A rental firm hires out lifting gear to glass workshops and window factories. It needs a pneumatic vacuum lifter that one operator steers by hand to take a pane from a rack, carry it, turn it from portrait to landscape and lay it flat. Hirers knock their gear about, and the firm's own yard repairs it between hires.

The lifter hangs from a jib trolley rated for 320 kg. The trolley's eye is 20 mm thick, with a Ø20 hole 20 mm above its lower edge. Clean air at 6 to 7 bar reaches the jib, but mains power doesn't. Work is indoors, on clean, dry glass.

The maker is a small metal fabricator. Its lathe takes 600 mm, and tooling for the whole product may cost €25,000.

| Need | Target or limit |
|---|---|
| Rated load | 200 kg |
| Lift travel | at least 650 mm |
| Tilt | 90°, upright to flat with the pane underneath |
| Turn in the pane's plane | 90°, pane gripped up to 100 mm off centre |
| Grip when the low-vacuum warning starts (EN 13155) | at least 2 × rated load |
| Air failure or burst hose | no axis drops; pane held 5 minutes |
| Release | needs both hands |
| Smallest pane | 900 × 850 mm |
| Trolley eye to lowest point, fully raised | at most 2,200 mm |
| Hands to upright pane | at least 700 mm |
| Two-handed push, pull or lift on the handle | 300 N |
| Lifter's mass | at most 110 kg |
| Changing a suction cup | 10 minutes, hand tools |
| Production | 200 a year, at most €5,500 each to make |

# The design

## What a 200 kg pane asks

I allow 90 kg for the lifter, so the lift axis carries 290 × 9.81 = 2,845 N. The pane hangs in front of the lift axis, so a full load also makes the lifter lean. Tilt and turn must work with the pane 100 mm off centre, which alone asks 1,962 × 0.1 = 196 N m of the turn axis.

| Choice | Option | Result |
|---|---|---|
| Lift | Ø80 cylinder, direct | 2,721 N at 6 bar: too weak |
| | Ø125 cylinder with 2:1 rope | saves height, but needs 5,690 N and a rope to inspect |
| | **Ø100 cylinder, direct** | 4,418 N, and the height limit allows it |
| Tilt | rack and pinion, Ø80 piston | 330 N m needs a pinion over Ø200, and gear cutting |
| | **Ø80 cylinder on a lever** | plate and pins only |
| Turn | by hand at the frame's end | 196 / 0.484 = 405 N: too heavy |
| | **Ø80 cylinder on a crank** | shares caps and pistons with tilt |
| Grip | two Ø260 cups | 1.5 × load: fails |
| | four Ø200 cups | 1.8 × load: fails |
| | **four Ø260 cups** | 3.1 × load |

## Hanging by the piston rod

The lift rod points up and the barrel stands on the beam, so the whole lifter climbs its own rod. Stroke is 750 mm.

The upright pane is about 298 mm ahead of the rod. I balance the empty lifter to hang plumb, so that its cups meet an upright pane squarely. The price is a lean under full load of about 9° raised and 6° lowered. Two pins at right angles in a cross link let it lean either way, so the trolley's eye isn't bent. The link's 20.5 mm slot takes the eye with 4 mm to spare below.

At full stroke the lean puts 2,845 × sin 6° = 297 N across the rod. On an arm of 0.97 m, up to the upper pin, that is 288 N m at the rod bush, or 188 MPa in the Ø25 rod. EN 13155 also asks for twice the load without lasting bend, about 350 MPa; normalised C45 may yield at 305, so the bar must be ordered quenched and tempered, for 430. A 100 mm stop tube keeps the bush and the far edge of the piston's guide bands 171 mm apart; without it they would be 71 mm apart and their side forces up to 2.4 times as high.

The rod is 974 mm long, too long for the lathe. It is therefore plain ground bar, tapped at both ends, with a separate 42CrMo4 stud on top. The stud turns in a plain bush and hangs on a 51104 thrust bearing, so steering doesn't twist the piston.

## Tilting through a split beam

Two 57 × 51 mm tubes lie side by side with a 55.7 mm slot between them. The tilt cylinder stands above and pushes down through the slot onto two levers, together 49 mm wide. The space under the beam stays free for the flat pane.

The effective lever arm is 180 mm upright, 179 mm flat and longer between. At 6 bar the push gives 3,016 × 0.179 = 540 N m. The most that the push has to give is about 320 N m, with the pane gripped 100 mm off centre. Near flat the cylinder must pull: 2,721 × 0.179 = 487 N m, against about 330.

The cylinder hangs on Ø12 journals in spherical bearings, so the two brackets needn't be in line. With 10 bar trapped each journal takes 2,513 N on a 5.5 mm arm, 81 MPa.

## Turning the frame

The frame turns on a hollow spindle that also carries the vacuum. A 6208 and a 6007 stand 55.5 mm apart. The pane loads them with 6.1 and 4.1 kN, and at 6 bar the turn cylinder adds up to 3.8 kN at the rear one, against static ratings of about 19 and 10 kN. With 10 bar trapped in the cylinder, the rear one carries up to 4.1 + 6.3 = 10.4 kN, over its rating. It must become a 6207, rated about 15 kN, in a wider seat.

The turn cylinder pulls the frame round a fixed crank. Its arm is shortest at the end of travel, 103 mm, which gives 2,721 × 0.103 = 280 N m, against 196 for the off-centre pane. On the way back the rod pushes, with 3,016 × 0.103 = 311 N m; there the pane and the cylinder's own weight need about 240.

The frame is 41 mm square tube. A quarter of the load, 282 mm outside the upright, stresses a plain crossbar to about 25 MPa. The turn cylinder's pivot cuts deep into the upper one where it meets an upright; there the welded sleeve has to carry the load across, which a proof load must show. Spare holes bring the cups in from 840 to 540 mm apart for small panes.

## Holding on when the air fails

There is no mains, so an air-driven ejector makes the vacuum. The two beam tubes are welded airtight and serve as a 2-litre reserve, which saves a tank. During grip, a battery alarm sounds when vacuum is weaker than -60 kPa. At that level four cups pull 12.2 kN; with friction of 0.5 they resist 6.1 kN of slip.

Pilot-operated check valves sit directly in the working ports, so a burst hose can't empty a cylinder. The lift needs only one, because the lifter comes down by its own weight.

The selector springs back from grip. Held the other way, it feeds the release button 244 mm away, so release is meant to take both hands.

## Making 200 a year

The cost limit rules out large castings. The structure is laser-cut plate and sawn tube; only the cup holders justify a pattern.

| Pieces | Material | Process |
|---|---|---|
| Barrels | 6063-T6 | extruded, sawn, tapped, anodised |
| Caps; pistons, stop tube | 6061-T6 | milled; turned |
| Rods, shafts, pins, spindle | C45 | turned or ground; rods chromed |
| Rod stud | 42CrMo4 | turned |
| Cross link, fork, rod eye | S355 | milled |
| Swivel body, hub, pivot sleeve | S355 | turned |
| Beam and frame tubes | S235 | sawn, drilled, welded |
| Ears, cheeks, centre and console plates | S235 | laser-cut, welded |
| Carrier plate, levers, ribs | S355 | laser-cut, welded |
| Rod and pivot bushes | phosphor bronze | turned |
| Cup holders | A356 | sand-cast, milled |
| Cups | NBR on 6061 discs | moulded and bonded |
| Console box and panel | DC01 | laser-cut, folded |

Bearing seats are finished after welding, because welding moves them. Valves, ejector, regulator, gauges, bearings, seals and fittings are bought.

## Hoses, assembly and repair

Hoses run from the console through a Ø50 window into the slot; those for the nose run on through three wire holders under one tube, clear of the levers. Loops at the nose allow the whole tilt and turn.

The carrier goes between the ears first, then the frame on its spindle. The tilt cylinder is lowered through the slot and its eye pinned before its brackets are screwed down, so they settle square to the levers. Turn cylinder, lift cylinder, hanger, console and cups follow.

For repair, the panel's middle lifts off with the gauges and lays the valves open. Each cup comes off with its holder after one tube, one clip and one pin; six screws and the valve then free the disc with its rubber. Whether the lifter stands hirers' knocks isn't shown; a bump test must tell.

## Check against the brief

| Target | Verdict |
|---|---|
| 200 kg | Static force met, 4,418 against 2,845 N. With friction from the lean I estimate 3,900 N at full stroke: to be tested |
| Lift travel | Met, 750 mm |
| Tilt | Missed at full load. The joint turns 90°, but the lean keeps a full pane 6 to 9° short of upright. Before release the joint must be made to run about 10° past upright, which takes about 30 mm more stroke; the clearance of the frame and of a tall pane to the lift cylinder and its coiled air hose has to be worked out there |
| Turn | Met, 90° with 280 N m at the weakest point, against 196 |
| Grip | Calculated: 3.1 with a centred, upright pane; 2.1 at the worst cup, with an off-centre pane on the inner holes, part-way through tilt and turn. That margin is thin and rests on a friction of 0.5: to be tested |
| Air failure | Checks and reserve provided against air failure and a burst air hose; 5 minutes to be tested. Missed for a burst vacuum hose, which drains cups and reserve and lets the pane fall. Before release the vacuum must be split into two independent circuits, each with a diagonal pair of cups and its own low-vacuum warning; one pair holds 1.5 × a centred, upright load, but with the pane off centre on the inner holes one cup takes 64% of the weight, which leaves only about 1.1 part-way through tilt and turn, at a friction of 0.5: to be tested |
| Release | Not shown: the two controls are 244 mm apart, under the 260 mm that ISO 13851 asks against one hand spanning both. They need a shield between them |
| Smallest pane | Met, cups cover 800 × 744 mm |
| Height | Met, about 2,030 mm at the lowest point of the turn |
| Hands to pane | Met, about 830 mm from the grips' ends |
| Handle load | To be tested. The console ribs hold, at 193 MPa against a yield of 355, but the thin floor between ribs and screws is unproved |
| Mass | About 90 kg estimated; to be weighed. Even at 110 kg, lifter and load make 310, under the trolley's 320 |
| Cup change | To be tested |
| Cost and tooling | Not costed: a lifter has still to be priced against €5,500, and die, pattern and cup mould against €25,000. Shared Ø80 parts, plate and tube, and the beam as reserve serve them |

Two weak spots remain. All cups share one vacuum circuit, so a torn cup drains the others until its valve is shut; once the circuit is split, it drains only its own pair. And one throttle sets the lift speed both ways: set for 90 mm/s with a full load, I estimate that the empty lifter rises at 270 mm/s. A throttle in place of the breather must meter the air out on the way up. The model doesn't yet have the changes needed before release: its joint still turns only 90°, its four cups still share one vacuum circuit, and the larger rear bearing, tempered rod, release shield and lift throttle are missing.

design.py (build123d, millimetres) builds the pieces and their assembly, and ends with product, the parts list, where each made piece names the folder of its shop programs. Its other words: bodies: what moves as one, the first standing still; joins: how the copies of a body hold; joints: a tree, each at 0 in the pose drawn; stops: copies that meet at the end of a range; loops: pins that close a linkage; springs: their two ends; cables: drawn only; order: each copy with the way it comes from, and how far; show: about six seconds of the product at work; stands: false if it is held, hung or bolted down; mounted: what a wall, door or bench holds; carries: the load of its use; yearly: how many are made in a year; spec: the ratings, loads, sizes and flows of such a product; drives: what moves each axis; tools: tool points with their payload. Part 1 of 4:

FILE: design.py
"""Pneumatic vacuum glass lifter for 200 kg: lift, tilt and turn by three air cylinders, four cups."""

import math
from collections import namedtuple
from functools import cache

from build123d import *


# ---------------------------------------------------------------- threads and stock
Thread = namedtuple("Thread", "d pitch drill")
M4, M8, M10, M12, M16 = Thread(4, 0.7, 3.3), Thread(8, 1.25, 6.8), Thread(10, 1.5, 8.5), Thread(12, 1.75, 10.2), Thread(16, 2, 14)
M8F, M14F, M20F, M22F = Thread(8, 1, 7), Thread(14, 1, 13), Thread(20, 1.5, 18.5), Thread(22, 1, 21)
M35F, M39F, M42F = Thread(35, 1.5, 33.5), Thread(39, 1.5, 37.5), Thread(42, 1.5, 40.5)
G18, G14, G38 = Thread(9.73, 0.907, 8.8), Thread(13.16, 1.337, 11.8), Thread(16.66, 1.337, 15.5)  # ISO 228
CLEAR = {3: 3.4, 4: 4.5, 8: 9, 10: 11, 12: 13.5, 16: 16.5}
COVER_T, SHEET, DECK_T, THIN, MEDIUM, PLATE, THICK, BLOCK = 1.21, 1.9, 2.28, 4.76, 7.94, 9.53, 12.7, 19.05
WALL = 3  # of the beam and frame tubes
LEAD = 0.5  # lead-in chamfer
POINT = 0.3  # a drill's point, in diameters
K6 = 0.01  # a journal over its bearing's bore

# ---------------------------------------------------------------- axes and pose
BEAM_Z = 606.8  # top of the beam over the lowest cup
TILT_X, TILT_Z = 155, -154  # tilt shaft from the foot of the lift cylinder
HUB_DROP = 51  # spindle under the tilt shaft
LIFT_OUT, TILT_POSE, TURN_POSE = 71, 7, -1.5
TILT_END, TURN_END, STEER, LEAN_MAX = 90, 90, 170, 15
PAYLOAD, BAR, BAR_MAX, BAR_TRAPPED = 200, 6, 7, 10

# ---------------------------------------------------------------- cylinders
Size = namedtuple("Size", "bore side bolts lobe wall head base boss piston bands seal port needle needle_turn")
BIG = Size(100, 112, 84, 10, 4, 33, 33, 32, 37, (4, 25), 16.5, 0, 0, 90)
SMALL = Size(80, 94, 70, 9, 3.5, 30, 27, 22, 22, (11,), 4, 9, -12, 0)
LIFT_STROKE, TILT_STROKE, TURN_STROKE = 750, 360, 260
STOP_TUBE, STOP_TUBE_D = 100, 48  # keeps the lift's guides 170 apart against the lean of the load
CAP_R, CAP_EDGE, BOSS_D, LIP, LIP_D = 6, 0.5, 45, 2, 26
SPIGOT, SPIGOT_PLAY, CAP_CORD, CAP_GROOVE_W, CAP_GLAND = 5, 0.2, 1.5, 2, 1.15
BORE_LEAD = (0.45, 2)
POCKET_D, POCKET_FLOOR, SPEAR, SPEAR_D, SPEAR_LEAD = 36, 6, 24, 32, (1, 3)
CUSHION_GROOVE_D, CUSHION_GROOVE_W, CUSHION_GROOVE_AT, BUFFER_D, BUFFER = 42, 4, 1.5, 46, 1  # a cushion seal meets the spear only at the stroke's end
COUNTERBORE_D, COUNTERBORE_H, LOBE_TAP, LOBE_BLEND = 17, 10.5, 26, 3
RECESS, RECESS_AT, RECESS_DEEP, RECESS_R = (16, 34), 30, 3, 5  # four lightening recesses in a base
PORT_TAP, PORT_DEEP, PORT_WAY = 10, 13, 8
NEEDLE_TAP, NEEDLE_DEEP, NEEDLE_WAY, NEEDLE_REACH, BYPASS_D, BYPASS_IN = 9, 21, 4.5, 42, 3, 18
NEEDLE_THREAD, NEEDLE_SEAL, NEEDLE_BORE = 6.5, 13, 6  # its O-ring passes clear of the thread
PISTON_PLAY, PISTON_CORD, PISTON_GROOVE_W, PISTON_GLAND, BAND_W, BAND_T = 0.6, 3.53, 4.15, 3.1, 8, 2
PISTON_SINK_D, PISTON_SINK, LOCK_WASHER, SCREW_SEAL_D, SCREW_SEAL_H, SCREW_CORD = 26, 15.5, (25.4, 13, 3), 18, 2, 2.5
ROD_D, ROD_PLAY, ROD_THREAD, ROD_RELIEF, ROD_RELIEF_D, ROD_TAP, ROD_DRILL = 25, 0.05, 36, 4.15, 17.7, 25, 30
ROD_FLATS, FLATS_L = 22, 9  # for a spanner; they stop short of the wiper
GLAND_D, GLAND_L, GLAND_GROOVE_D, GLAND_GROOVE_W, GLAND_GROOVE_AT, ROD_CORD, WIPER_H = 32, 30, 29.5, 3.15, 4, 2.62, 3
PRESS = 0.06  # interference of the bronze bushes and the stop tube
JAM_H, FORK_L, FORK_W, FORK_GAP, FORK_SLOT, FORK_NECK, EYE_W, PIN_D = 10, 70, 38.1, 20.5, 42, 20, 28.575, 20
PIN_FROM_SHOULDER = ROD_RELIEF + JAM_H + FORK_L
LIFT_SHOULDER = 86  # the rod's end over the head, rod right in
ROD_KEY, ROD_KEY_UNDER = (6, 3), 44  # the lift rod is too long for the mill: a pin spanner holds it by two blind holes in place of flats

# ---------------------------------------------------------------- hanger: a swivel under a cross link; z from the swivel's foot
STUD_IN, STUD_HEAD, STUD_KEY, STUD_PIN_Z = 24, (30, 8), (4, 5, 20), -12  # the stud's z is from the rod's end
SWIVEL_GAP, SWIVEL_NECK, SWIVEL_D, SWIVEL_H, SWIVEL_FLOOR = 1, (34, 18), 44.45, 52, 24
SWIVEL_BUSH_D, SWIVEL_BUSH_L, THRUST = 23, 20, (20, 35, 10)  # a plain bush guides the stud, a 51104 carries it
SWIVEL_THREAD_Z, SWIVEL_RELIEF, SWIVEL_PIN_Z, SWIVEL_FLOAT = 36, (39.5, 4.15), 46, 0.5
EYE_FLANGE, EYE_D, EYE_TOP, EYE_CUT, EYE_PIN_Z, EYE_T = 5, 38, 16, 8, 78, 20
LINK_PITCH, LINK_SLOT = 56, 24  # the cross link
BOLT_HEAD, BOLT_SHANK, BOLT_THREAD, BOLT_PIN_AT = (30, 5, 27), 39, 25, 17  # DIN 1445
CASTLE_NUT, BOLT_WASHER, LOCK_PIN_D, LOCK_PIN_L = (24, 7, 13), 3, 4, 24  # DIN 979, ISO 8752; the nuts only keep the bolts in
INLET_REACH, INLET_R = 34, 18

# ---------------------------------------------------------------- beam
BEAM_HALF, TUBE_W, TUBE_H, TUBE_R = 85, 57.15, 50.8, 6
TUBE_Y = BEAM_HALF - TUBE_W / 2
NOSE_X, NOSE_TOP, NOSE_KNEE, EAR_R, ARCH = -60, 77, 0, 26, 25
TUBE_END = NOSE_X - PLATE
EAR_IN = BEAM_HALF - PLATE
RESERVE_X, SOCKET_D, SOCKET_L, SOCKET_OUT = -390, 15.875, 10, 3  # the two sealed tubes are the vacuum reserve
HOSE_HOLDER_XS, HOSE_HOLDER_Y, HOSE_HOLDER_W, HOSE_HOLDER_H = (-215, -130, -84), 58, 37, 29  # under the far tube, clear of the levers
HOSE_HOLDER_WIRE, HOSE_HOLDER_R = 5, 10
REGULATOR_X, REGULATOR_Z, REGULATOR_PLATE, REGULATOR_LAP = 52, 100, (44, 145), 25  # behind the lift cylinder
TRUNNION_X, TRUNNION_Z, TRUNNION_W, TRUNNION_D, TRUNNION_L = -130, 35, 115, 12, 20
TRUNNION_ROOT, TRUNNION_LEAD = 0.5, 1  # the journals are one piece with their plate
BRACKET_IN, BRACKET_W, BRACKET_H, BRACKET_CUT, BRACKET_BOLTS, BRACKET_WAY = 58.5, 76, 62, 13, 48, 17
BALL_OUTSIDE, BALL_D, BALL_W, BALL_RING_W, BALL_SEAT = 22, 18, 10, 7, 8  # GE 12 E, so that the brackets needn't be in line
BRACKET_Y = BRACKET_IN + BLOCK / 2
SLEEVE_D, SLEEVE_WALL = 12.7, 2
SHAFT_D, SHAFT_PLAY, CLIP_GROOVE_W, CLIP_T, CLIP_PLAY, PIN_END = 22, 0.06, 1.3, 1.2, 0.5, 3.5
BUSH_D, BUSH_L, BUSH_FLANGE_D, BUSH_FLANGE = 25, 18, 31, 2

# ---------------------------------------------------------------- carrier: x and z from the tilt shaft
CRANK_X, CRANK_Y, CRANK_Z, CRANK_R = -43, -134, -123, 20  # y and z from the spindle
BACK_X, HUB_X = CRANK_X - THICK / 2, CRANK_X + THICK / 2
HUB_D, HUB_FRONT, WAIST_D, WAIST_HALF, HUB_WAY = 101.6, 44, 78, 12, 63
CARRIER_HALF = HUB_D / 2 + PLATE
CARRIER_TOP, CARRIER_FOOT, ARM_ROOT, ARM_HEEL, CARRIER_HOLE = 78, -118, -45, -38, 64
CHEEK_R, CHEEK_FOOT, TILT_BOSS_D, TILT_BOSS_END = 24, -88, 34.925, 72.9
LEVER_X, LEVER_Z, LEVER_R, LEVER_IN, LEVER_TOP = -88, -238, 26, 15, -82
Bearing = namedtuple("Bearing", "bore outside width inner_ring x")
FRONT, REAR = Bearing(40, 80, 18, 52, 17.5), Bearing(35, 62, 14, 46, -36)  # 6208 locates the spindle, 6007 floats in its seat
RING_GROOVE_D, RING_GROOVE_W, RING_T = 83.5, 2.65, 2.5  # DIN 472
SPACER_D, SPACER_COLLAR, SPACER_BORE, LOCK_X, LOCK_D, LOCK_H = 43, (48, 8), 35.2, -51, 52, 8
SPINDLE_END, SPINDLE_SHOULDER, FLANGE_X, FLANGE_D, PILOT_D, PILOT_L, SPINDLE_WAY = -62, 48, 45, 88.9, 30, 9, 8
FLANGE_PCD, FLANGE_BOLTS, DOWEL_D, DOWEL_L = 68, 6, 8, 20

# ---------------------------------------------------------------- frame: y and z from the spindle
FRAME_BACK, BAR_W, BAR_R = 30, 41.275, 4.5
FRAME_X = FRAME_BACK + BAR_W / 2
BAR_L, BAR_Z, UPRIGHT_Y, RUNG_Z, CENTRE_X = 968, 242, 138, 140, 57
CUP_Y, SPARE_Y = 420, 270
PIVOT_SLEEVE_D, PIVOT_SLEEVE_L, FOOT_BUSH_D, FOOT_BUSH_L, VENT_ASIDE = 38.1, 66, 32, 22, 13.5
AXLE_D, AXLE_ROOT, AXLE_CLIP, AXLE_HEAD, AXLE_TONGUE = 28, 1.5, (26.6, 1.6, 1.5), 6, -17  # DIN 471; the tongue reaches under the foot
AXLE_SHOULDER = FRAME_BACK - BUSH_FLANGE - CLIP_PLAY
CLIP_X, CLIP_OUT = FRAME_X + 10, 12

# ---------------------------------------------------------------- cups: z from the holder's face toward the bar
HOLDER_D, HOLDER_T, HOLDER_SEAT, HOLDER_PCD, DRAFT = 164, 10, 8, 136, 2
HOLDER_SCREWS = (45, 90, 135, 225, 270, 315)
CUP_PIN_Z, CUP_PIN_D, CUP_PIN_HEAD, CUP_PIN_PLAY, CUP_PIN_NOSE = 45, 12, (18, 3), 1.6, (7, 4)
LUG_IN, LUG_OUT, LUG_FOOT, LUG_R, LUG_PAD = 21.2, 32.5, 70, 18, 30.5
RIB_X, RIB_REACH, RIB_T, RIB_TOP, ROOT_R = 24, 62, 8, 40, 3
VALVE_Y, VALVE_HOLE, SPOT_D = 50, 19, 15
SPRING_X, SPRING_D, SPRING_WIRE, SPRING_FREE, SPRING_COILS, SPRING_FLOOR = 48, 16, 1.5, 29, 4, 4
SPRING_L = CUP_PIN_Z - BAR_W / 2 - SPRING_FLOOR
DISC_BACK, DISC_D, DISC_T, DISC_RIM = 160, 200, 20, 5
CUP_D, CUP_H, CUP_SKIN, CUP_STUD = 260, 47, 4, (14, 4)
CUP_BACK = [(84, 0), (105, -14), (108, -24), (CUP_D / 2, 2 - CUP_H), (CUP_D / 2, -CUP_H)]
CUP_FACE = [(CUP_D / 2 - 3, -CUP_H), (101, -28), (95, -DISC_T - CUP_SKIN)]
STUD_RINGS = ((26, 6), (74, 12))
PLEATS = 36
COVER_ROWS = ((3, 89, 1.5), (-3, 103, 3), (-13, 119, 3), (-26, 131, 2), (-39, 135, 1), (-49, 132.5, 0.4))  # z, radius, pleat
COVER_IN = [(83.7, 4), (83.7, 0), (104.8, -14), (121, -27), (129.8, -44), (129.8, -47)]
ROCK = 9.8

# ---------------------------------------------------------------- console: x up the slope from its middle, z out of its floor
CONSOLE_X, CONSOLE_Z, SLOPE = -527.5, -34.5, 47
BOX_L, BOX_W, BEND_R, CORNER_GAP = 245, 296, 2, 0.2
STANDOFFS, STANDOFF_D, STANDOFF_L, POST_L = (210, 184), 7.1, 20, 100  # the deck stands on the floor, and its posts bear the panel's middle
DECK_Z = STANDOFF_L + DECK_T
BOX_H = DECK_Z + POST_L
PANEL_PLAY, PANEL_BOW, PANEL_LIP, LIP_SCREW_Z, LIP_SCREWS = 0.4, 14, 20, 112, (-108, 0, 108)
PANEL_Z = BOX_H + SHEET
COVER, COVER_R, COVER_WINDOW = (194, 176), 3, (164, 150)
WINDOW_X, WINDOW_D, MOUNT_L, MOUNT_BOLTS = 12, 50, 140, (116, 100)
WEDGE_WASHER, RIBBED_WASHER = (13.5, 8.7, 2.5), (7, 4.3, 0.5)  # they lock the M8 and M4 screws that clamp only sheet
VENT_X, VENT, VENT_PITCH, VENTS = -92, (36, 5), 14, 9  # exhaust air leaves here
LAMP_AT, LAMP_D = (74, -67), 8.4
STOP_X, STOP_Z = 62, 44  # the stop button, in the far wall under the left grip
HATCH_X, HATCH_Z, HATCH, HATCH_LID, HATCH_SCREWS = -54, 46, (100, 44), (132, 60), 116  # to the cells and plugs, in the far wall
SOUND_D, SOUND_PITCH, SOUND_HOLES = 4, 9, (5, 3)  # for the buzzer
CONSOLE_RIB = [(85, 8), (60, 18), (-96, 18), (-116, 62)]  # its free edge; it takes the handle's gusset down to the beam
RIB_NOTCH = (46, 10)
BUTTON_Y, BUTTON_PITCH, BUTTON_HOLE, TAG_T, BUTTON_BODY = 122, 49, 22.5, 1, (28, 28, 52)
BUTTON_XS = [BUTTON_PITCH * (1.5 - i) for i in range(4)]
GAUGE_X, GAUGE_Y, GAUGE_D, GAUGE_HOLE = 50, 43, 52, 42.5
POST_X, POST_Y = 90, 82
POSTS = [(x, y) for x in (-POST_X, 0, POST_X) for y in (-POST_Y, 0, POST_Y) if x or y]
HANDLE_D, HANDLE_WALL, HANDLE_Y, HANDLE_Z, HANDLE_TIP, HANDLE_BAR, HANDLE_R = 25.4, 2, 178, 139, 134, -178, 55
GUSSET_Y, GUSSET_LOW, GUSSET_HIGH, GUSSET_R = 36, 16, 114, 28
DECK_L, DECK_W, DECK_WINDOW = 232, 284, 64
MANIFOLD_X, MANIFOLD_W, MANIFOLD_L, MANIFOLD_H, GALLERY_PITCH = -53, 63.5, 140, 25.4, 16
STATIONS, STATION_WAY, VALVE_SCREW, MANIFOLD_FEET = (48, 16, -16, -48), 6, (27, 6), (54, 128)
VALVE_BODY, PORT_BLOCK = (66, 22, 30), (36, 24, 18)
EJECTOR_AT, BLOW_OFF_AT, BOARD_AT = (28, -124), (66, -10), (-62, 122)
UNIT_FEET = 20
BOARD_L, BOARD_W, BOARD_T, BOARD_HOLES, BOARD_POST = 104, 38, 1.6, (96, 30), 8
BOARD_PLUGS, PLUG_H, CELLS_AT = {"grip": (38, -9), "switch": (38, 0), "lamp": (38, 9)}, 7, (-40.5, 6.35)

X, Y, Z = Vector(1, 0, 0), Vector(0, 1, 0), Vector(0, 0, 1)
UP = (Align.CENTER, Align.CENTER, Align.MIN)
DOWN = (Align.CENTER, Align.CENTER, Align.MAX)
CUT = Mode.SUBTRACT
SIDES = (-1, 1)


# ================================================================ places
def at(origin, z=Z, x=None):
    return Plane(origin=origin, z_dir=z, x_dir=x).location


def spot(place, *point):
    return (place * Pos(*point)).position


def way(place, direction):
    return spot(place, *direction) - place.position


def corners(a, b=None):
    return [(i * a / 2, j * (b or a) / 2) for i in SIDES for j in SIDES]


def polar(r, degrees):
    return r * math.cos(math.radians(degrees)), r * math.sin(math.radians(degrees))


BEAM = Pos(0, 0, BEAM_Z)
CONSOLE = BEAM * Pos(CONSOLE_X, 0, CONSOLE_Z) * Rot(0, -SLOPE, 0)
DECK, PANEL, COVER_TOP = (CONSOLE * Pos(0, 0, z) for z in (DECK_Z, PANEL_Z, PANEL_Z + COVER_T))
MANIFOLD = DECK * Pos(MANIFOLD_X, 0, 0)
TUBE_START = CONSOLE_X + (-TUBE_H / 2 - CONSOLE_Z) / math.tan(math.radians(SLOPE)) + MEDIUM / math.sin(math.radians(SLOPE))


def carrier_at(tilt):
    return BEAM * Pos(TILT_X, 0, TILT_Z) * Rot(0, tilt, 0)


CARRIER = carrier_at(TILT_POSE)
HUB = CARRIER * Pos(0, 0, -HUB_DROP)
SPINDLE = HUB * at((0, 0, 0), X, Y)
FRAME = HUB * Rot(TURN_POSE, 0, 0)
TRUNNION, LEVER_PIN = spot(BEAM, TRUNNION_X, 0, TRUNNION_Z), spot(CARRIER, LEVER_X, 0, LEVER_Z)
FOOT_PIVOT, CRANK_PIN = spot(FRAME, CRANK_X, -UPRIGHT_Y, BAR_Z), spot(HUB, CRANK_X, CRANK_Y, CRANK_Z)
NORMAL = way(HUB, X)
CUPS = [FRAME * at((FRAME_X + CUP_PIN_Z, j * CUP_Y, k * BAR_Z), -X, Y * k) for k in (1, -1) for j in SIDES]
CUP_INWARD = [-j * k for k in (1, -1) for j in SIDES]  # along each holder's x, toward the frame's middle


def length(size, stroke):
    return size.head + size.base + 2 * SPIGOT + size.piston + stroke


# A cylinder's place is the middle of its head's outer face: z along the rod, x toward the ports.
Ram = namedtuple("Ram", "size stroke place out shoulder stop", defaults=[0])
TILT_SPAN, TURN_SPAN = (LEVER_PIN - TRUNNION).length, (CRANK_PIN - FOOT_PIVOT).length
TILT_LONG = (spot(carrier_at(0), LEVER_X, 0, LEVER_Z) - TRUNNION).length
TILT_WAY = (LEVER_PIN - TRUNNION).normalized()
LIFT = Ram(BIG, LIFT_STROKE, BEAM * at((0, 0, length(BIG, LIFT_STROKE + STOP_TUBE)), Z, Y), LIFT_OUT, LIFT_SHOULDER, STOP_TUBE)
TILT = Ram(SMALL, TILT_STROKE, at(TRUNNION, TILT_WAY, Y.cross(TILT_WAY)) * Pos(0, 0, -BLOCK / 2),
           TILT_STROKE - TILT_LONG + TILT_SPAN, TILT_LONG - TILT_STROKE + BLOCK / 2 - PIN_FROM_SHOULDER)
TURN = Ram(SMALL, TURN_STROKE, at(FOOT_PIVOT, CRANK_PIN - FOOT_PIVOT, -NORMAL) * Pos(0, 0, -PLATE / 2),
           TURN_STROKE, TURN_SPAN - TURN_STROKE + PLATE / 2 - PIN_FROM_SHOULDER)
RAMS = (LIFT, TILT, TURN)


def base_of(ram):
    return ram.place * Pos(0, 0, -length(ram.size, ram.stroke + ram.stop)) * Rot(180, 0, 0)


def piston_of(ram):
    return ram.place * Pos(0, 0, -ram.size.head - SPIGOT - ram.stop - ram.stroke + ram.out - ram.size.piston)


def rod_length(ram):
    return round(ram.size.head + SPIGOT + ram.stop + ram.stroke + ram.shoulder, 1)


def tip_of(ram):
    """The middle of the pin at the rod's end."""
    return ram.place * Pos(0, 0, ram.shoulder + ram.out + PIN_FROM_SHOULDER)


def port_of(size, head):
    """On a cap's side, z outward and x along the cap's axis."""
    thick, hand = (size.head, 1) if head else (size.base, -1)
    return at((size.side / 2, hand * size.port, -thick / 2), X, Z)


def needle_of(size, head):
    thick, hand = (size.head, 1) if head else (size.base, -1)
    return Rot(0, 0, size.needle_turn) * at((size.side / 2, hand * size.needle, -thick / 2), X, Z)


# ================================================================ features
def half_section(points):
    """The outline (radius, z) of a turned piece."""
    with BuildSketch(Plane.XZ) as section:
        Polygon(*points, align=None)
    return section.sketch


def peg(d, start, along, long, mode=Mode.ADD):
    with Locations(Plane(origin=start, z_dir=along)):
        Cylinder(d / 2, long, align=UP, mode=mode)


def ring(outside, inside, z, high, mode=Mode.ADD):
    revolve(half_section([(inside / 2, z), (outside / 2, z), (outside / 2, z + high), (inside / 2, z + high)]), Axis.Z, mode=mode)


def hexagon(flats, z, high, mode=Mode.ADD):
    with BuildSketch(Plane.XY.offset(z)) as section:
        RegularPolygon(flats / 2, 6, major_radius=False)
    extrude(section.sketch, high, mode=mode)


def hole(start, along, d, depth, **more):
    """One row of a drilling list; depth is that of the full diameter."""
    return {"at": tuple(start), "along": tuple(along), "d": d, "depth": depth, **more}


def tapped(start, along, thread, long, depth=None):
    return hole(start, along, thread.drill, depth or long, tap=thread.d, pitch=thread.pitch, tap_depth=long)


def reamed(start, along, d, depth):
    return hole(start, along, math.floor(2 * d - 0.8) / 2 if d > 13 else round(d - 0.2, 1), depth, ream=d)


def drill(holes):
    for h in holes:
        r, tip = h.get("ream", h["d"]) / 2, POINT * h["d"]
        mouth = [(h["countersink"] / 2, 0), (r, h["countersink"] / 2 - r)] if "countersink" in h else [(r, 0)]
        bit = [(0, 0), *mouth, (r, h["depth"]), (0, h["depth"] + tip)]
        with BuildPart(mode=Mode.PRIVATE) as cutter:
            revolve(half_section(bit), Axis.Z)
        add(at(h["at"], h["along"]) * cutter.part, mode=CUT)
        if "tap" in h:
            peg(h["tap"], h["at"], h["along"], h["tap_depth"], CUT)


def tangent(point, centre, r, hand):
    """Where a line from point touches the circle; hand 1 keeps the circle on its left."""
    dx, dy = point[0] - centre[0], point[1] - centre[1]
    turn = math.atan2(dy, dx) + hand * math.acos(r / math.hypot(dx, dy))
    return centre[0] + r * math.cos(turn), centre[1] + r * math.sin(turn)


def lug(points, centre, r):
    """An outline, anticlockwise, that closes from its last point round a circle to its first."""
    onto, off = tangent(points[-1], centre, r, 1), tangent(points[0], centre, r, -1)
    with BuildSketch() as outline:
        with BuildLine():
            Polyline(off, *points, onto)
            TangentArc(onto, off, tangent=Vector(onto) - Vector(points[-1]))
        make_face()
    return outline.sketch


def grooved_pin(d, span):
    """Outline and circlip grooves (diameter, z, width) of a pin that passes through span; DIN 471."""
    r, end, seat = (d - SHAFT_PLAY) / 2, span / 2 + CLIP_PLAY + PIN_END, span / 2 + CLIP_PLAY
    outline = [(r - LEAD, -end), (r, LEAD - end), (r, end - LEAD), (r - LEAD, end)]
    return outline, [(d - 1, seat, CLIP_GROOVE_W), (d - 1, -seat - CLIP_GROOVE_W, CLIP_GROOVE_W)]


def solid(outline):
    return [(0, outline[0][1]), *outline, (0, outline[-1][1])]


def plain_tube(d, bore, long, edge=LEAD):
    """Outside and inside of a turned sleeve, both rising in z."""
    return ([(d / 2 - edge, 0), (d / 2, edge), (d / 2, long - edge), (d / 2 - edge, long)],
            [(bore / 2 + edge, 0), (bore / 2, edge), (bore / 2, long - edge), (bore / 2 + edge, long)])


def turned(outside, inside=None, grooves=(), holes=()):
    with BuildPart() as piece:
        revolve(half_section(outside + inside[::-1] if inside else solid(outside)), Axis.Z)
        for d, z, wide in grooves:
            ring(2 * max(r for r, _ in outside) + 2, d, z, wide, CUT)
        drill(holes)
    return piece.part


# ================================================================ cylinders
def barrel_section(size):
    with BuildSketch() as section:
        Circle(size.bore / 2 + size.wall)
        for corner in corners(size.bolts)[:2]:
            SlotCenterPoint((0, 0), corner, 2 * size.lobe)
        roots = [v for v in section.vertices() if abs(math.hypot(v.X, v.Y) - size.bore / 2 - size.wall) < 0.01 and abs(v.Y) > 1]
        fillet(roots, LOBE_BLEND)
        Circle(size.bore / 2, mode=CUT)
        with Locations(*corners(size.bolts)):
            Circle(M10.drill / 2, mode=CUT)
    return section.sketch


def barrel_length(ram):
    return ram.stroke + ram.stop + ram.size.piston + 2 * SPIGOT


def barrel_holes(ram):
    ends = ((0, Z), (barrel_length(ram), -Z))
    return [tapped((x, y, z), along, M10, LOBE_TAP, LOBE_TAP + 4) for x, y in corners(ram.size.bolts) for z, along in ends]


def bore_leads(ram):
    """The cones that let the O-rings into the bore."""
    r, long, (wide, deep) = ram.size.bore / 2, barrel_length(ram), BORE_LEAD
    return [[(r + wide, 0), (r, deep)], [(r, long - deep), (r + wide, long)]]


def barrel(ram):
    with BuildPart() as piece:
        extrude(barrel_section(ram.size), barrel_length(ram))
        for cone in bore_leads(ram):
            revolve(half_section(solid(cone)), Axis.Z, mode=CUT)
        for h in barrel_holes(ram):
            peg(M10.d, h["at"], h["along"], LOBE_TAP, CUT)
    return piece.part


def make_lift_barrel():
    return barrel(LIFT)


def make_tilt_barrel():
    return barrel(TILT)


def make_turn_barrel():
    return barrel(TURN)


def cap_holes(size, head):
    """The port, and the needle's way round the spear: from the bore, past the needle, into the pocket."""
    port, needle = port_of(size, head), needle_of(size, head)
    inward, thick = -way(needle, Z), size.head if head else size.base
    bypass = spot(needle, 0, 0, -BYPASS_IN)
    return [tapped(port.position, -X, G38, PORT_TAP, PORT_DEEP), hole(port.position, -X, PORT_WAY, size.side / 2 - 6),
            tapped(needle.position, inward, M8F, NEEDLE_TAP, NEEDLE_TAP + 1.6), hole(needle.position, inward, NEEDLE_BORE, NEEDLE_DEEP),
            hole(needle.position, inward, NEEDLE_WAY, NEEDLE_REACH),
            hole((bypass.X, bypass.Y, -thick - SPIGOT), Z, BYPASS_D, thick / 2 + SPIGOT)]


def cap(size, head, counterbored):
    thick, spigot = size.head if head else size.base, size.bore - SPIGOT_PLAY
    seat = size.boss - LIP - GLAND_L if head else -POCKET_FLOOR
    with BuildPart() as piece:
        with BuildSketch():
            RectangleRounded(size.side, size.side, CAP_R)
        extrude(amount=-thick)
        revolve(half_section(solid([(spigot / 2 - LEAD, -thick - SPIGOT), (spigot / 2, LEAD - thick - SPIGOT), (spigot / 2, -thick)])), Axis.Z)
        ring(size.bore, size.bore - 2 * CAP_GLAND, -thick - (SPIGOT + CAP_GROOVE_W) / 2, CAP_GROOVE_W, CUT)
        if head:
            revolve(half_section(solid([(BOSS_D / 2, 0), (BOSS_D / 2, size.boss - CAP_EDGE), (BOSS_D / 2 - CAP_EDGE, size.boss)])), Axis.Z)
            peg(GLAND_D, (0, 0, seat), Z, GLAND_L, CUT)
            peg(LIP_D, (0, 0, 0), Z, size.boss, CUT)
        else:
            with BuildSketch():
                with PolarLocations(RECESS_AT, 4):
                    RectangleRounded(*RECESS, RECESS_R)
            extrude(amount=-RECESS_DEEP, mode=CUT)
        peg(POCKET_D, (0, 0, seat), -Z, thick + SPIGOT + seat, CUT)
        peg(CUSHION_GROOVE_D, (0, 0, CUSHION_GROOVE_AT - thick - SPIGOT), Z, CUSHION_GROOVE_W, CUT)
        for x, y in corners(size.bolts):
            peg(CLEAR[10], (x, y, 0), -Z, thick, CUT)
            if counterbored:
                peg(COUNTERBORE_D, (x, y, 0), -Z, COUNTERBORE_H, CUT)
        drill(cap_holes(size, head))
    return piece.part


def make_lift_head():
    return cap(BIG, head=True, counterbored=True)


def make_lift_base():
    return cap(BIG, head=False, counterbored=False)


def make_cylinder_head():
    return cap(SMALL, head=True, counterbored=False)


def make_cylinder_base():
    return cap(SMALL, head=False, counterbored=True)


def spear_at(z):
    """The outline of a cushion spear, from the face that lands on the buffer at z."""
    r, (narrow, long) = SPEAR_D / 2, SPEAR_LEAD
    return [(r, z - BUFFER), (r, z + SPEAR - long), (r - narrow, z + SPEAR)]


def piston_shape(size):
    """A cushion spear stands on each face; an O-ring under the rod seals the screw's hole."""
    r, top = (size.bore - PISTON_PLAY) / 2, size.piston
    upper = [(r, top - BUFFER - LEAD), (r - LEAD, top - BUFFER), *spear_at(top)]
    outside = [(radius, top - z) for radius, z in reversed(upper)] + upper
    inside = [(PISTON_SINK_D / 2, -SPEAR), (PISTON_SINK_D / 2, PISTON_SINK - SPEAR), (CLEAR[12] / 2, PISTON_SINK - SPEAR),
              (CLEAR[12] / 2, top - SCREW_SEAL_H), (SCREW_SEAL_D / 2, top - SCREW_SEAL_H), (SCREW_SEAL_D / 2, top),
              (ROD_D / 2, top), (ROD_D / 2, top + SPEAR - LEAD), (ROD_D / 2 + LEAD, top + SPEAR)]
    grooves = [(size.bore - 2 * PISTON_GLAND, size.seal, PISTON_GROOVE_W), *((size.bore - 2 * BAND_T - SHAFT_PLAY, z, BAND_W) for z in size.bands)]
    return outside, inside, grooves


def make_lift_piston():
    return turned(*piston_shape(BIG))


def make_piston():
    return turned(*piston_shape(SMALL))


STOP_TUBE_OUT = [(STOP_TUBE_D / 2 - LEAD, -BUFFER), (STOP_TUBE_D / 2, LEAD - BUFFER), (STOP_TUBE_D / 2, STOP_TUBE - BUFFER - LEAD),
                 (STOP_TUBE_D / 2 - LEAD, STOP_TUBE - BUFFER), *spear_at(STOP_TUBE)]
STOP_TUBE_SEAT = (SPEAR_D - PRESS) / 2
STOP_TUBE_IN = [(STOP_TUBE_SEAT + LEAD, -BUFFER), (STOP_TUBE_SEAT, LEAD - BUFFER), (STOP_TUBE_SEAT, SPEAR + 1), (LIP_D / 2, SPEAR + 1), (LIP_D / 2, STOP_TUBE + SPEAR)]


def make_stop_tube():  # pressed over the piston's upper spear, with a spear of its own
    return turned(STOP_TUBE_OUT, STOP_TUBE_IN)


ROD_R, LIFT_ROD_L = (ROD_D - ROD_PLAY) / 2, rod_length(LIFT)
PISTON_TAPPING = tapped((0, 0, 0), Z, M12, ROD_TAP, ROD_DRILL)


def rod_shape(ram):
    shoulder = rod_length(ram)
    end = shoulder + ROD_THREAD
    outside = [(ROD_R - LEAD, 0), (ROD_R, LEAD), (ROD_R, shoulder - 2), (ROD_R - 1, shoulder), (M20F.d / 2, shoulder), (M20F.d / 2, end - 1.2), (M20F.d / 2 - 1.2, end)]
    return outside, None, [(ROD_RELIEF_D, shoulder, ROD_RELIEF)], [PISTON_TAPPING]


def cut_flats(across, low, high):
    with Locations(*[(0, j * (across + SWIVEL_D) / 2, low) for j in SIDES]):
        Box(SWIVEL_D, SWIVEL_D, high - low, align=UP, mode=CUT)


def rod(ram):
    with BuildPart() as piece:
        add(turned(*rod_shape(ram)))
        cut_flats(ROD_FLATS, rod_length(ram) - FLATS_L, rod_length(ram))
    return piece.part


def cross_hole(d, z):
    """For a lock pin, along x through a round piece of diameter d."""
    return [hole((i * d / 2, 0, z), X * -i, LOCK_PIN_D, d / 2 + 0.5) for i in SIDES]


LIFT_ROD_OUT = [(ROD_R, 0), (ROD_R, LIFT_ROD_L - BORE_LEAD[1]), (ROD_R - 0.3, LIFT_ROD_L)]  # its end leads into the seals


def lift_rod_holes():
    key = [hole((0, j * ROD_R, LIFT_ROD_L - ROD_KEY_UNDER), Y * -j, *ROD_KEY) for j in SIDES]
    return [PISTON_TAPPING, *key, *cross_hole(ROD_D, LIFT_ROD_L + STUD_PIN_Z), tapped((0, 0, LIFT_ROD_L), -Z, M20F, STUD_IN + 3, STUD_IN + 6)]


def make_lift_rod():
    return turned(LIFT_ROD_OUT, holes=lift_rod_holes())


def make_tilt_rod():
    return rod(TILT)


def make_turn_rod():
    return rod(TURN)


GLAND_BORE = ROD_D + ROD_PLAY + PRESS  # the press closes it again
GLAND_OUT = plain_tube(GLAND_D + PRESS, GLAND_BORE, GLAND_L, 0.3)[0]
GLAND_IN = [(GLAND_BORE / 2 + LEAD, 0), (GLAND_BORE / 2, LEAD), (GLAND_BORE / 2, GLAND_L - WIPER_H),
            (GLAND_GROOVE_D / 2, GLAND_L - WIPER_H), (GLAND_GROOVE_D / 2, GLAND_L)]


def make_rod_bush():
    with BuildPart() as piece:
        revolve(half_section(GLAND_OUT + GLAND_IN[::-1]), Axis.Z)
        ring(GLAND_GROOVE_D, ROD_D - 1, GLAND_GROOVE_AT, GLAND_GROOVE_W, CUT)
    return piece.part


def rod_end_holes(wide):
    return [tapped((0, 0, -FORK_L), Z, M20F, FORK_L - FORK_SLOT + 3, FORK_L - FORK_SLOT + 7), reamed((0, -wide / 2, 0), Y, PIN_D + 0.03, wide)]


def neck_of(wide):
    return min(wide, 34) - 1


def rod_end(wide, gap=0):
    """A fork or an eye: its pin lies along y through the origin, its thread below."""
    with BuildPart() as piece:
        with BuildSketch(Plane.XZ):
            Circle(FORK_W / 2)
            Rectangle(FORK_W, FORK_L - FORK_NECK, align=(Align.CENTER, Align.MAX))
        extrude(amount=wide / 2, both=True)
        peg(neck_of(wide), (0, 0, -FORK_L), Z, FORK_NECK)
        if gap:
            with Locations((0, 0, -FORK_SLOT)):
                Box(FORK_W, gap, FORK_L, align=UP, mode=CUT)
        drill(rod_end_holes(wide))
    return piece.part


def make_fork():
    return rod_end(FORK_W, FORK_GAP)


def make_rod_eye():
    return rod_end(EYE_W)


JOURNAL_R, JOURNAL_END = (TRUNNION_D + K6) / 2, TRUNNION_W / 2 + TRUNNION_L


def trunnion_outline():
    with BuildSketch() as outline:
        RectangleRounded(SMALL.side, TRUNNION_W, CAP_R)
        Circle(BOSS_D / 2 + 0.2, mode=CUT)
    return outline.sketch


def make_trunnion_plate():
    with BuildPart() as piece:
        extrude(trunnion_outline(), BLOCK)
        for j in SIDES:
            peg(2 * JOURNAL_R, (0, j * TRUNNION_W / 2, BLOCK / 2), Y * j, TRUNNION_L)
            outward = Axis((0, 0, 0), Y * j)
            fillet(piece.edges(Select.LAST).sort_by(outward)[0], TRUNNION_ROOT)
            chamfer(piece.edges().sort_by(outward)[-1], TRUNNION_LEAD)
        for x, y in corners(SMALL.bolts):
            peg(CLEAR[10], (x, y, 0), Z, BLOCK, CUT)
            peg(COUNTERBORE_D, (x, y, BLOCK), -Z, COUNTERBORE_H, CUT)
    return piece.part


BALL_SEAT_D = BALL_OUTSIDE - 0.02  # M7


def bracket_holes():
    feet = [tapped((i * BRACKET_BOLTS / 2, 0, BLOCK / 2), Y, M8, 22, 26) for i in SIDES]
    return [hole((0, TRUNNION_Z, 0), Z, BRACKET_WAY, BLOCK), *feet]


def make_trunnion_bracket():
    with BuildPart() as piece:
        with BuildSketch() as outline:
            Rectangle(BRACKET_W, BRACKET_H, align=(Align.CENTER, Align.MIN))
            chamfer(outline.vertices().group_by(Axis.Y)[-1], BRACKET_CUT)
        extrude(amount=BLOCK)
        drill(bracket_holes())
        peg(BALL_SEAT_D, (0, TRUNNION_Z, BLOCK), -Z, BALL_SEAT, CUT)
    return piece.part


def make_cylinder_foot():
    front, notch = CRANK_X - AXLE_SHOULDER + 1, CRANK_X - AXLE_HEAD
    half = SMALL.side / 2
    with BuildPart() as piece:
        with BuildSketch() as outline:
            Polygon((half, -half), (half, half), (front, half), (front, -half), align=None)
            fillet(outline.vertices(), CAP_R)
            with Locations((notch, 0)):
                Rectangle(SMALL.side, PIVOT_SLEEVE_D + 0.2, align=(Align.MAX, Align.CENTER), mode=CUT)
            Circle(BOSS_D / 2 + 0.2, mode=CUT)
            with Locations(*corners(SMALL.bolts)):
                Circle(CLEAR[10] / 2, mode=CUT)
        extrude(amount=PLATE)
    return piece.part


AXLE_R, AXLE_SEAT = (AXLE_D - SHAFT_PLAY) / 2, FRAME_BACK + PIVOT_SLEEVE_L + BUSH_FLANGE + CLIP_PLAY
AXLE_END = AXLE_SEAT + AXLE_CLIP[1] + PIN_END
AXLE_OUT = [(PIVOT_SLEEVE_D / 2 - LEAD, AXLE_TONGUE), (PIVOT_SLEEVE_D / 2, AXLE_TONGUE + LEAD), (PIVOT_SLEEVE_D / 2, AXLE_SHOULDER),
            (AXLE_R, AXLE_SHOULDER), (AXLE_R, AXLE_END - LEAD), (AXLE_R - LEAD, AXLE_END)]
AXLE_GROOVES = [(AXLE_CLIP[0], AXLE_SEAT, AXLE_CLIP[1])]


def make_foot_axle():
    """Its head is welded into the foot's notch, and its tongue along the foot's underside."""
    with BuildPart() as piece:
        add(turned(AXLE_OUT, None, AXLE_GROOVES))
        fillet(piece.edges().filter_by_position(Axis.Z, AXLE_SHOULDER, AXLE_SHOULDER).sort_by(SortBy.LENGTH)[0], AXLE_ROOT)
        with Locations((0, -PLATE / 2, AXLE_HEAD)):
            Box(PIVOT_SLEEVE_D, PIVOT_SLEEVE_D, AXLE_HEAD - AXLE_TONGUE, align=(Align.CENTER, Align.MIN, Align.MAX), mode=CUT)
    return piece.part


# ================================================================ hanger
# The holes of each lock pin are drilled through both its pieces at once
SWIVEL_FOOT = JAM_H + SWIVEL_GAP  # over the rod's end
STUD_SEAT, STUD_R = SWIVEL_FOOT + SWIVEL_FLOOR + THRUST[2], (THRUST[0] - 0.04) / 2
STUD_TOP, STUD_THREAD_END = STUD_SEAT + STUD_HEAD[1], JAM_H + 3
STUD_OUT = [(M20F.d / 2 - 1.2, -STUD_IN), (M20F.d / 2, 1.2 - STUD_IN), (M20F.d / 2, STUD_THREAD_END), (STUD_R, STUD_THREAD_END), (STUD_R, STUD_SEAT),
            (STUD_HEAD[0] / 2, STUD_SEAT), (STUD_HEAD[0] / 2, STUD_TOP - LEAD), (STUD_HEAD[0] / 2 - LEAD, STUD_TOP)]


def stud_holes():
    d, deep, apart = STUD_KEY  # for a pin spanner
    return [*cross_hole(M20F.d, STUD_PIN_Z), *(hole((0, j * apart / 2, STUD_TOP), -Z, d, deep) for j in SIDES)]


def make_rod_stud():  # its head hangs on the thrust bearing
    return turned(STUD_OUT, None, (), stud_holes())


NECK_R, NECK_H = SWIVEL_NECK[0] / 2, SWIVEL_NECK[1]
SWIVEL_OUT = [(NECK_R - LEAD, 0), (NECK_R, LEAD), (NECK_R, NECK_H - (SWIVEL_D / 2 - NECK_R)), (SWIVEL_D / 2, NECK_H), (SWIVEL_D / 2, SWIVEL_H)]
THRUST_SEAT = THRUST[1] + 0.1  # free radially, so that the bush alone guides the stud
RELIEF_Z = SWIVEL_THREAD_Z - SWIVEL_RELIEF[1]
SWIVEL_IN = [(SWIVEL_BUSH_D / 2 + LEAD, 0), (SWIVEL_BUSH_D / 2, LEAD), (SWIVEL_BUSH_D / 2, SWIVEL_BUSH_L), (STUD_R + 1, SWIVEL_BUSH_L), (STUD_R + 1, SWIVEL_FLOOR),
             (THRUST_SEAT / 2, SWIVEL_FLOOR), (THRUST_SEAT / 2, RELIEF_Z), (SWIVEL_RELIEF[0] / 2, RELIEF_Z), (SWIVEL_RELIEF[0] / 2, SWIVEL_THREAD_Z),
             (M39F.d / 2, SWIVEL_THREAD_Z), (M39F.d / 2, SWIVEL_H)]


def make_swivel_body():
    return turned(SWIVEL_OUT, SWIVEL_IN, (), cross_hole(SWIVEL_D, SWIVEL_PIN_Z))


EYE_FOOT, EYE_SHOULDER, EYE_END = SWIVEL_THREAD_Z + 1, SWIVEL_H + EYE_FLANGE, EYE_PIN_Z + EYE_TOP
EYE_OUT = [(M39F.d / 2 - 1, EYE_FOOT), (M39F.d / 2, EYE_FOOT + 1), (M39F.d / 2, SWIVEL_H), (SWIVEL_D / 2, SWIVEL_H), (SWIVEL_D / 2, EYE_SHOULDER - LEAD),
           (SWIVEL_D / 2 - LEAD, EYE_SHOULDER), (EYE_D / 2, EYE_SHOULDER), (EYE_D / 2, EYE_END - EYE_CUT), (EYE_D / 2 - EYE_CUT, EYE_END)]
EYE_RELIEF = (M39F.d - 2.3, SWIVEL_H - 3, 3)
EYE_RECESS = (STUD_HEAD[0] + 1, STUD_TOP - SWIVEL_FOOT + SWIVEL_FLOAT - EYE_FOOT)


def swivel_eye_holes():
    return [reamed((0, -EYE_T / 2, EYE_PIN_Z), Y, SWIVEL_BUSH_D, EYE_T), *cross_hole(M39F.d, SWIVEL_PIN_Z)]


def make_swivel_eye():
    with BuildPart() as piece:
        add(turned(EYE_OUT, None, [EYE_RELIEF]))
        peg(EYE_RECESS[0], (0, 0, EYE_FOOT), Z, EYE_RECESS[1], CUT)
        cut_flats(EYE_T, EYE_SHOULDER, EYE_END)
        drill(swivel_eye_holes())
    return piece.part


def link_holes():
    return [reamed((0, -FORK_W / 2, 0), Y, PIN_D + 0.03, FORK_W), reamed((-FORK_W / 2, 0, -LINK_PITCH), X, PIN_D + 0.03, FORK_W)]


def make_cross_link():
    """Two forks at right angles: the upper takes the trolley's eye, 20 wide, and the lower the swivel's."""
    with BuildPart() as piece:
        with Locations((0, 0, -LINK_PITCH)):
            Box(FORK_W, FORK_W, LINK_PITCH, align=UP)
        for end in (Pos(0, 0, 0), Pos(0, 0, -LINK_PITCH) * Rot(180, 0, 90)):
            peg(FORK_W, spot(end, 0, -FORK_W / 2, 0), way(end, Y), FORK_W)
            with Locations(end * Pos(0, 0, -LINK_SLOT)):
                Box(FORK_W, FORK_GAP, LINK_SLOT + FORK_W, align=UP, mode=CUT)
        drill(link_holes())
    return piece.part


def inlet_plate_holes():
    return [tapped((INLET_REACH, 0, 0), Z, M14F, THIN)]


def make_inlet_plate():
    with BuildPart() as piece:
        with BuildSketch():
            with Locations((INLET_REACH / 2, 0)):
                SlotCenterToCenter(INLET_REACH, 2 * INLET_R)
            Circle(CLEAR[16] / 2, mode=CUT)
        extrude(amount=THIN)
        drill(inlet_plate_holes())
    return piece.part


# ================================================================ beam
def tube_section(wide, high, r):
    with BuildSketch(Plane.YZ) as section:
        RectangleRounded(wide, high, r)
        RectangleRounded(wide - 2 * WALL, high - 2 * WALL, r - WALL, mode=CUT)
    return section.sketch


def beam_tube_holes(side):
    y = side * (BRACKET_Y - TUBE_Y)
    sleeves = [hole((TRUNNION_X + i * BRACKET_BOLTS / 2, y, k * TUBE_H / 2), Z * -k, SLEEVE_D + 0.1, WALL + 2, countersink=SLEEVE_D + 4)  # welds dressed flush
               for i in SIDES for k in SIDES]
    return [*sleeves, hole((RESERVE_X, 0, -TUBE_H / 2), Z, round(SOCKET_D), WALL + 2)]


def beam_tube(side):
    with BuildPart() as piece:
        extrude(Pos(TUBE_END, 0, 0) * tube_section(TUBE_W, TUBE_H, TUBE_R), TUBE_END - TUBE_START + TUBE_H, dir=-X)
        split(bisect_by=Plane(origin=(TUBE_START, 0, 0), z_dir=-way(CONSOLE, Z)))
        drill(beam_tube_holes(side))
    return piece.part


def make_left_beam_tube():
    return beam_tube(1)


def make_right_beam_tube():
    with BuildPart() as piece:
        add(mirror(beam_tube(1), Plane.XZ, mode=Mode.PRIVATE))
    return piece.part


def make_bolt_sleeve():  # keeps the reserve airtight round the bracket's screws
    with BuildPart() as piece:
        ring(SLEEVE_D, SLEEVE_D - 2 * SLEEVE_WALL, 0, TUBE_H)
    return piece.part


def socket_holes():
    return [tapped((0, 0, 0), Z, G18, SOCKET_L)]


def make_reserve_socket():
    with BuildPart() as piece:
        Cylinder(SOCKET_D / 2, SOCKET_L, align=UP)
        drill(socket_holes())
    return piece.part


def make_bulkhead():  # with the ears it closes both tubes; the levers rise into its arch
    with BuildPart() as piece:
        with BuildSketch():
            Rectangle(2 * EAR_IN, TUBE_H, align=(Align.CENTER, Align.MAX))
            with Locations((0, -TUBE_H)):
                RectangleRounded(2 * (BEAM_HALF - TUBE_W), 2 * ARCH, TUBE_R, mode=CUT)
        extrude(amount=PLATE)
    return piece.part


def make_saddle():
    with BuildPart() as piece:
        with BuildSketch():
            with Locations(((NOSE_X + NOSE_TOP) / 2, 0)):
                Rectangle(NOSE_TOP - NOSE_X, 2 * EAR_IN)
            with Locations(*corners(BIG.bolts)):
                Circle(CLEAR[10] / 2, mode=CUT)
        extrude(amount=THICK)
    return piece.part


def ear_holes():
    return [reamed((TILT_X, TILT_Z, 0), Z, SHAFT_D, PLATE)]


def make_ear():
    with BuildPart() as piece:
        extrude(lug([(NOSE_TOP, 0), (TUBE_END, 0), (TUBE_END, -TUBE_H), (NOSE_KNEE, -TUBE_H)], (TILT_X, TILT_Z), EAR_R), PLATE, dir=Z)
        drill(ear_holes())
    return piece.part


def make_hose_holder():
    with BuildPart() as piece:
        with BuildLine() as path:
            FilletPolyline((-HOSE_HOLDER_W / 2, 0), (-HOSE_HOLDER_W / 2, HOSE_HOLDER_H), (HOSE_HOLDER_W / 2, HOSE_HOLDER_H), (HOSE_HOLDER_W / 2, 0), radius=HOSE_HOLDER_R)
        with BuildSketch(Plane(origin=(-HOSE_HOLDER_W / 2, 0, 0), z_dir=Y)):
            Circle(HOSE_HOLDER_WIRE / 2)
        sweep(path=path.line)
    return piece.part


REGULATOR_SCREWS = [(i * 14, i * 14) for i in SIDES]


def regulator_plate_holes():
    return [tapped((x, y, 0), Z, M4, THIN) for x, y in REGULATOR_SCREWS]

def make_regulator_plate():
    wide, high = REGULATOR_PLATE
    with BuildPart() as piece:
        with BuildSketch():
            with Locations((0, -REGULATOR_Z - REGULATOR_LAP)):
                RectangleRounded(wide, high, CAP_R, align=(Align.CENTER, Align.MIN))
        extrude(amount=THIN)
        drill(regulator_plate_holes())
    return piece.part


def console_plate_holes():
    return [tapped((x, y, 0), Z, M8, MEDIUM) for x, y in corners(*MOUNT_BOLTS)]


def make_console_plate():
    with BuildPart() as piece:
        with BuildSketch():
            RectangleRounded(MOUNT_L, 2 * BEAM_HALF + 10, CAP_R)
            Circle(WINDOW_D / 2, mode=CUT)
        extrude(amount=MEDIUM)
        drill(console_plate_holes())
    return piece.part


# ================================================================ carrier
def carrier_plate_holes():
    return [reamed((CRANK_Y, CRANK_Z, 0), Z, PIN_D, THICK)]


def make_carrier_plate():
    edge = [(ARM_HEEL, CARRIER_FOOT), (CARRIER_HALF, CARRIER_FOOT), (CARRIER_HALF, CARRIER_TOP), (-CARRIER_HALF, CARRIER_TOP), (-CARRIER_HALF, ARM_ROOT)]
    with BuildPart() as piece:
        extrude(lug(edge, (CRANK_Y, CRANK_Z), CRANK_R), THICK, dir=Z)
        peg(CARRIER_HOLE, (0, 0, 0), Z, THICK, CUT)
        drill(carrier_plate_holes())
    return piece.part


def make_cheek():
    edge = [(HUB_X, CARRIER_TOP - HUB_DROP), (HUB_X, CHEEK_FOOT), (0, CHEEK_FOOT), (CHEEK_R, CHEEK_FOOT + CHEEK_R)]
    with BuildPart() as piece:
        extrude(lug(edge, (0, 0), CHEEK_R), PLATE, dir=Z)
        peg(TILT_BOSS_D + 0.2, (0, 0, 0), Z, PLATE, CUT)
    return piece.part


def lever_holes():
    return [reamed((LEVER_X, LEVER_Z, 0), Z, PIN_D, PLATE)]


def make_lever():
    step = CARRIER_FOOT - HUB_DROP
    edge = [(HUB_X, LEVER_Z - LEVER_R), (HUB_X, step), (BACK_X, step), (BACK_X, LEVER_TOP)]
    with BuildPart() as piece:
        extrude(lug(edge, (LEVER_X, LEVER_Z), LEVER_R), PLATE, dir=Z)
        drill(lever_holes())
    return piece.part


TILT_BOSS = plain_tube(TILT_BOSS_D, BUSH_D, TILT_BOSS_END - HUB_D / 2)
PIVOT_SLEEVE = plain_tube(PIVOT_SLEEVE_D, FOOT_BUSH_D, PIVOT_SLEEVE_L)
NUT_SPACER = plain_tube(SPACER_D, SPACER_BORE, REAR.x - LOCK_X)
SPACER_L, COLLAR_R, COLLAR_L = FRONT.x - REAR.x - REAR.width, SPACER_COLLAR[0] / 2, SPACER_COLLAR[1]  # each end has its bearing's abutment diameter
BEARING_SPACER = ([*NUT_SPACER[0][:2], (SPACER_D / 2, SPACER_L - COLLAR_L - (COLLAR_R - SPACER_D / 2)), (COLLAR_R, SPACER_L - COLLAR_L),
                   (COLLAR_R, SPACER_L - 0.3), (COLLAR_R - 0.3, SPACER_L)], plain_tube(SPACER_D, SPACER_BORE, SPACER_L)[1])


def make_tilt_boss():
    return turned(*TILT_BOSS)


def make_pivot_sleeve():
    return turned(*PIVOT_SLEEVE)


def make_bearing_spacer():
    return turned(*BEARING_SPACER)


def make_nut_spacer():
    return turned(*NUT_SPACER)


BUSH_OUT = [(BUSH_FLANGE_D / 2, -BUSH_FLANGE), (BUSH_FLANGE_D / 2, 0), ((BUSH_D + PRESS) / 2, 0), ((BUSH_D + PRESS) / 2, BUSH_L - 1), (BUSH_D / 2 - 0.3, BUSH_L)]
BUSH_BORE = SHAFT_D + PRESS
BUSH_IN = [(BUSH_BORE / 2 + 0.3, -BUSH_FLANGE), (BUSH_BORE / 2, 0.3 - BUSH_FLANGE), (BUSH_BORE / 2, BUSH_L - 0.3), (BUSH_BORE / 2 + 0.3, BUSH_L)]


def make_pivot_bush():
    return turned(BUSH_OUT, BUSH_IN)


HUB_OUT = [(HUB_D / 2 - LEAD, HUB_X), (HUB_D / 2, HUB_X + LEAD), (HUB_D / 2, HUB_FRONT - 1), (HUB_D / 2 - 1, HUB_FRONT)]
REAR_SEAT, REAR_SEAT_END = REAR.outside + 0.02, REAR.x + REAR.width + 2  # H7
HUB_IN = [(REAR_SEAT / 2 + LEAD, HUB_X), (REAR_SEAT / 2, HUB_X + LEAD), (REAR_SEAT / 2, REAR_SEAT_END), (HUB_WAY / 2, REAR_SEAT_END + 2), (HUB_WAY / 2, FRONT.x - 3),
          (FRONT.outside / 2 - 4, FRONT.x - 1), (FRONT.outside / 2 - 4, FRONT.x), (FRONT.outside / 2, FRONT.x), (FRONT.outside / 2, HUB_FRONT - LEAD), (FRONT.outside / 2 + LEAD, HUB_FRONT)]


def make_hub():
    with BuildPart() as piece:
        revolve(half_section(HUB_OUT + HUB_IN[::-1]), Axis.Z)
        ring(HUB_D + 2, WAIST_D, -WAIST_HALF, 2 * WAIST_HALF, CUT)  # the tilt shaft passes here
        ring(RING_GROOVE_D, HUB_WAY, FRONT.x + FRONT.width, RING_GROOVE_W, CUT)
    return piece.part


TILT_SHAFT = grooved_pin(SHAFT_D, 2 * BEAM_HALF)
LEVER_PIN_SHAPE = grooved_pin(PIN_D, 2 * (LEVER_IN + PLATE))
CRANK_PIN_SHAPE = grooved_pin(PIN_D, FORK_W)


def make_tilt_shaft():
    return turned(TILT_SHAFT[0], None, TILT_SHAFT[1])


def make_lever_pin():
    return turned(LEVER_PIN_SHAPE[0], None, LEVER_PIN_SHAPE[1])


def make_crank_pin():
    return turned(CRANK_PIN_SHAPE[0], None, CRANK_PIN_SHAPE[1])


SPINDLE_NOSE, SPINDLE_RELIEF = CENTRE_X + PILOT_L, (32.7, LOCK_X + 3, 3)
SPINDLE_OUT = [(M35F.d / 2 - 1.2, SPINDLE_END), (M35F.d / 2, SPINDLE_END + 1.2), (M35F.d / 2, LOCK_X + 3), ((REAR.bore + K6) / 2, LOCK_X + 6),
               ((REAR.bore + K6) / 2, FRONT.x + 1), (FRONT.bore / 2 - LEAD, FRONT.x + 1), ((FRONT.bore + K6) / 2, FRONT.x + 2),
               ((FRONT.bore + K6) / 2, FRONT.x + FRONT.width), (SPINDLE_SHOULDER / 2, FRONT.x + FRONT.width), (SPINDLE_SHOULDER / 2, FLANGE_X),
               (FLANGE_D / 2 - LEAD, FLANGE_X), (FLANGE_D / 2, FLANGE_X + LEAD), (FLANGE_D / 2, CENTRE_X - LEAD), (FLANGE_D / 2 - LEAD, CENTRE_X),
               (PILOT_D / 2 - 0.1, CENTRE_X), (PILOT_D / 2 - 0.1, SPINDLE_NOSE - LEAD), (PILOT_D / 2 - 0.1 - LEAD, SPINDLE_NOSE)]
FLANGE_SPOTS = [polar(FLANGE_PCD / 2, 360 * i / FLANGE_BOLTS) for i in range(FLANGE_BOLTS)]
DOWEL_AT = polar(FLANGE_PCD / 2, 90)


def spindle_bores():
    half = (SPINDLE_NOSE - SPINDLE_END) / 2 + 1
    return [h for z, along in ((SPINDLE_END, Z), (SPINDLE_NOSE, -Z))
            for h in (tapped((0, 0, z), along, G14, 11, 15), hole((0, 0, z), along, SPINDLE_WAY, half))]


def spindle_holes():
    thick = CENTRE_X - FLANGE_X
    return [*(tapped((x, y, CENTRE_X), -Z, M8, thick) for x, y in FLANGE_SPOTS), reamed((*DOWEL_AT, CENTRE_X), -Z, DOWEL_D - 0.03, thick)]


def make_spindle():  # hollow for the vacuum line
    return turned(SPINDLE_OUT, None, [SPINDLE_RELIEF], spindle_bores() + spindle_holes())


# ================================================================ frame
UPRIGHT_L, RUNG_L = 2 * BAR_Z - BAR_W, 2 * UPRIGHT_Y - BAR_W


def frame_tube(long, holes=()):
    with BuildPart() as piece:
        extrude(tube_section(BAR_W, BAR_W, BAR_R), long / 2, both=True)
        drill(holes)
    return piece.part


def vents(*xs):
    """Where a tube's end is welded on, a hole lets its air out."""
    return [hole((x, 0, -BAR_W / 2), Z, 6, WALL + 2) for x in xs]


def crossbar_holes(upper):
    pins = [hole((i * x, 0, BAR_W / 2), -Z, CUP_PIN_D + 0.1, BAR_W) for x in (CUP_Y, SPARE_Y) for i in SIDES]
    pivot = [hole((-UPRIGHT_Y, BAR_W / 2, 0), -Y, round(2 * PIVOT_SLEEVE_D + 0.5) / 2, BAR_W)]
    return pins + vents(VENT_ASIDE - UPRIGHT_Y, UPRIGHT_Y - VENT_ASIDE) + pivot * upper


def make_upper_crossbar():
    return frame_tube(BAR_L, crossbar_holes(True))


def make_lower_crossbar():
    return frame_tube(BAR_L, crossbar_holes(False))


def make_upright():
    return frame_tube(UPRIGHT_L, vents(-RUNG_Z, RUNG_Z))


def make_rung():
    return frame_tube(RUNG_L)
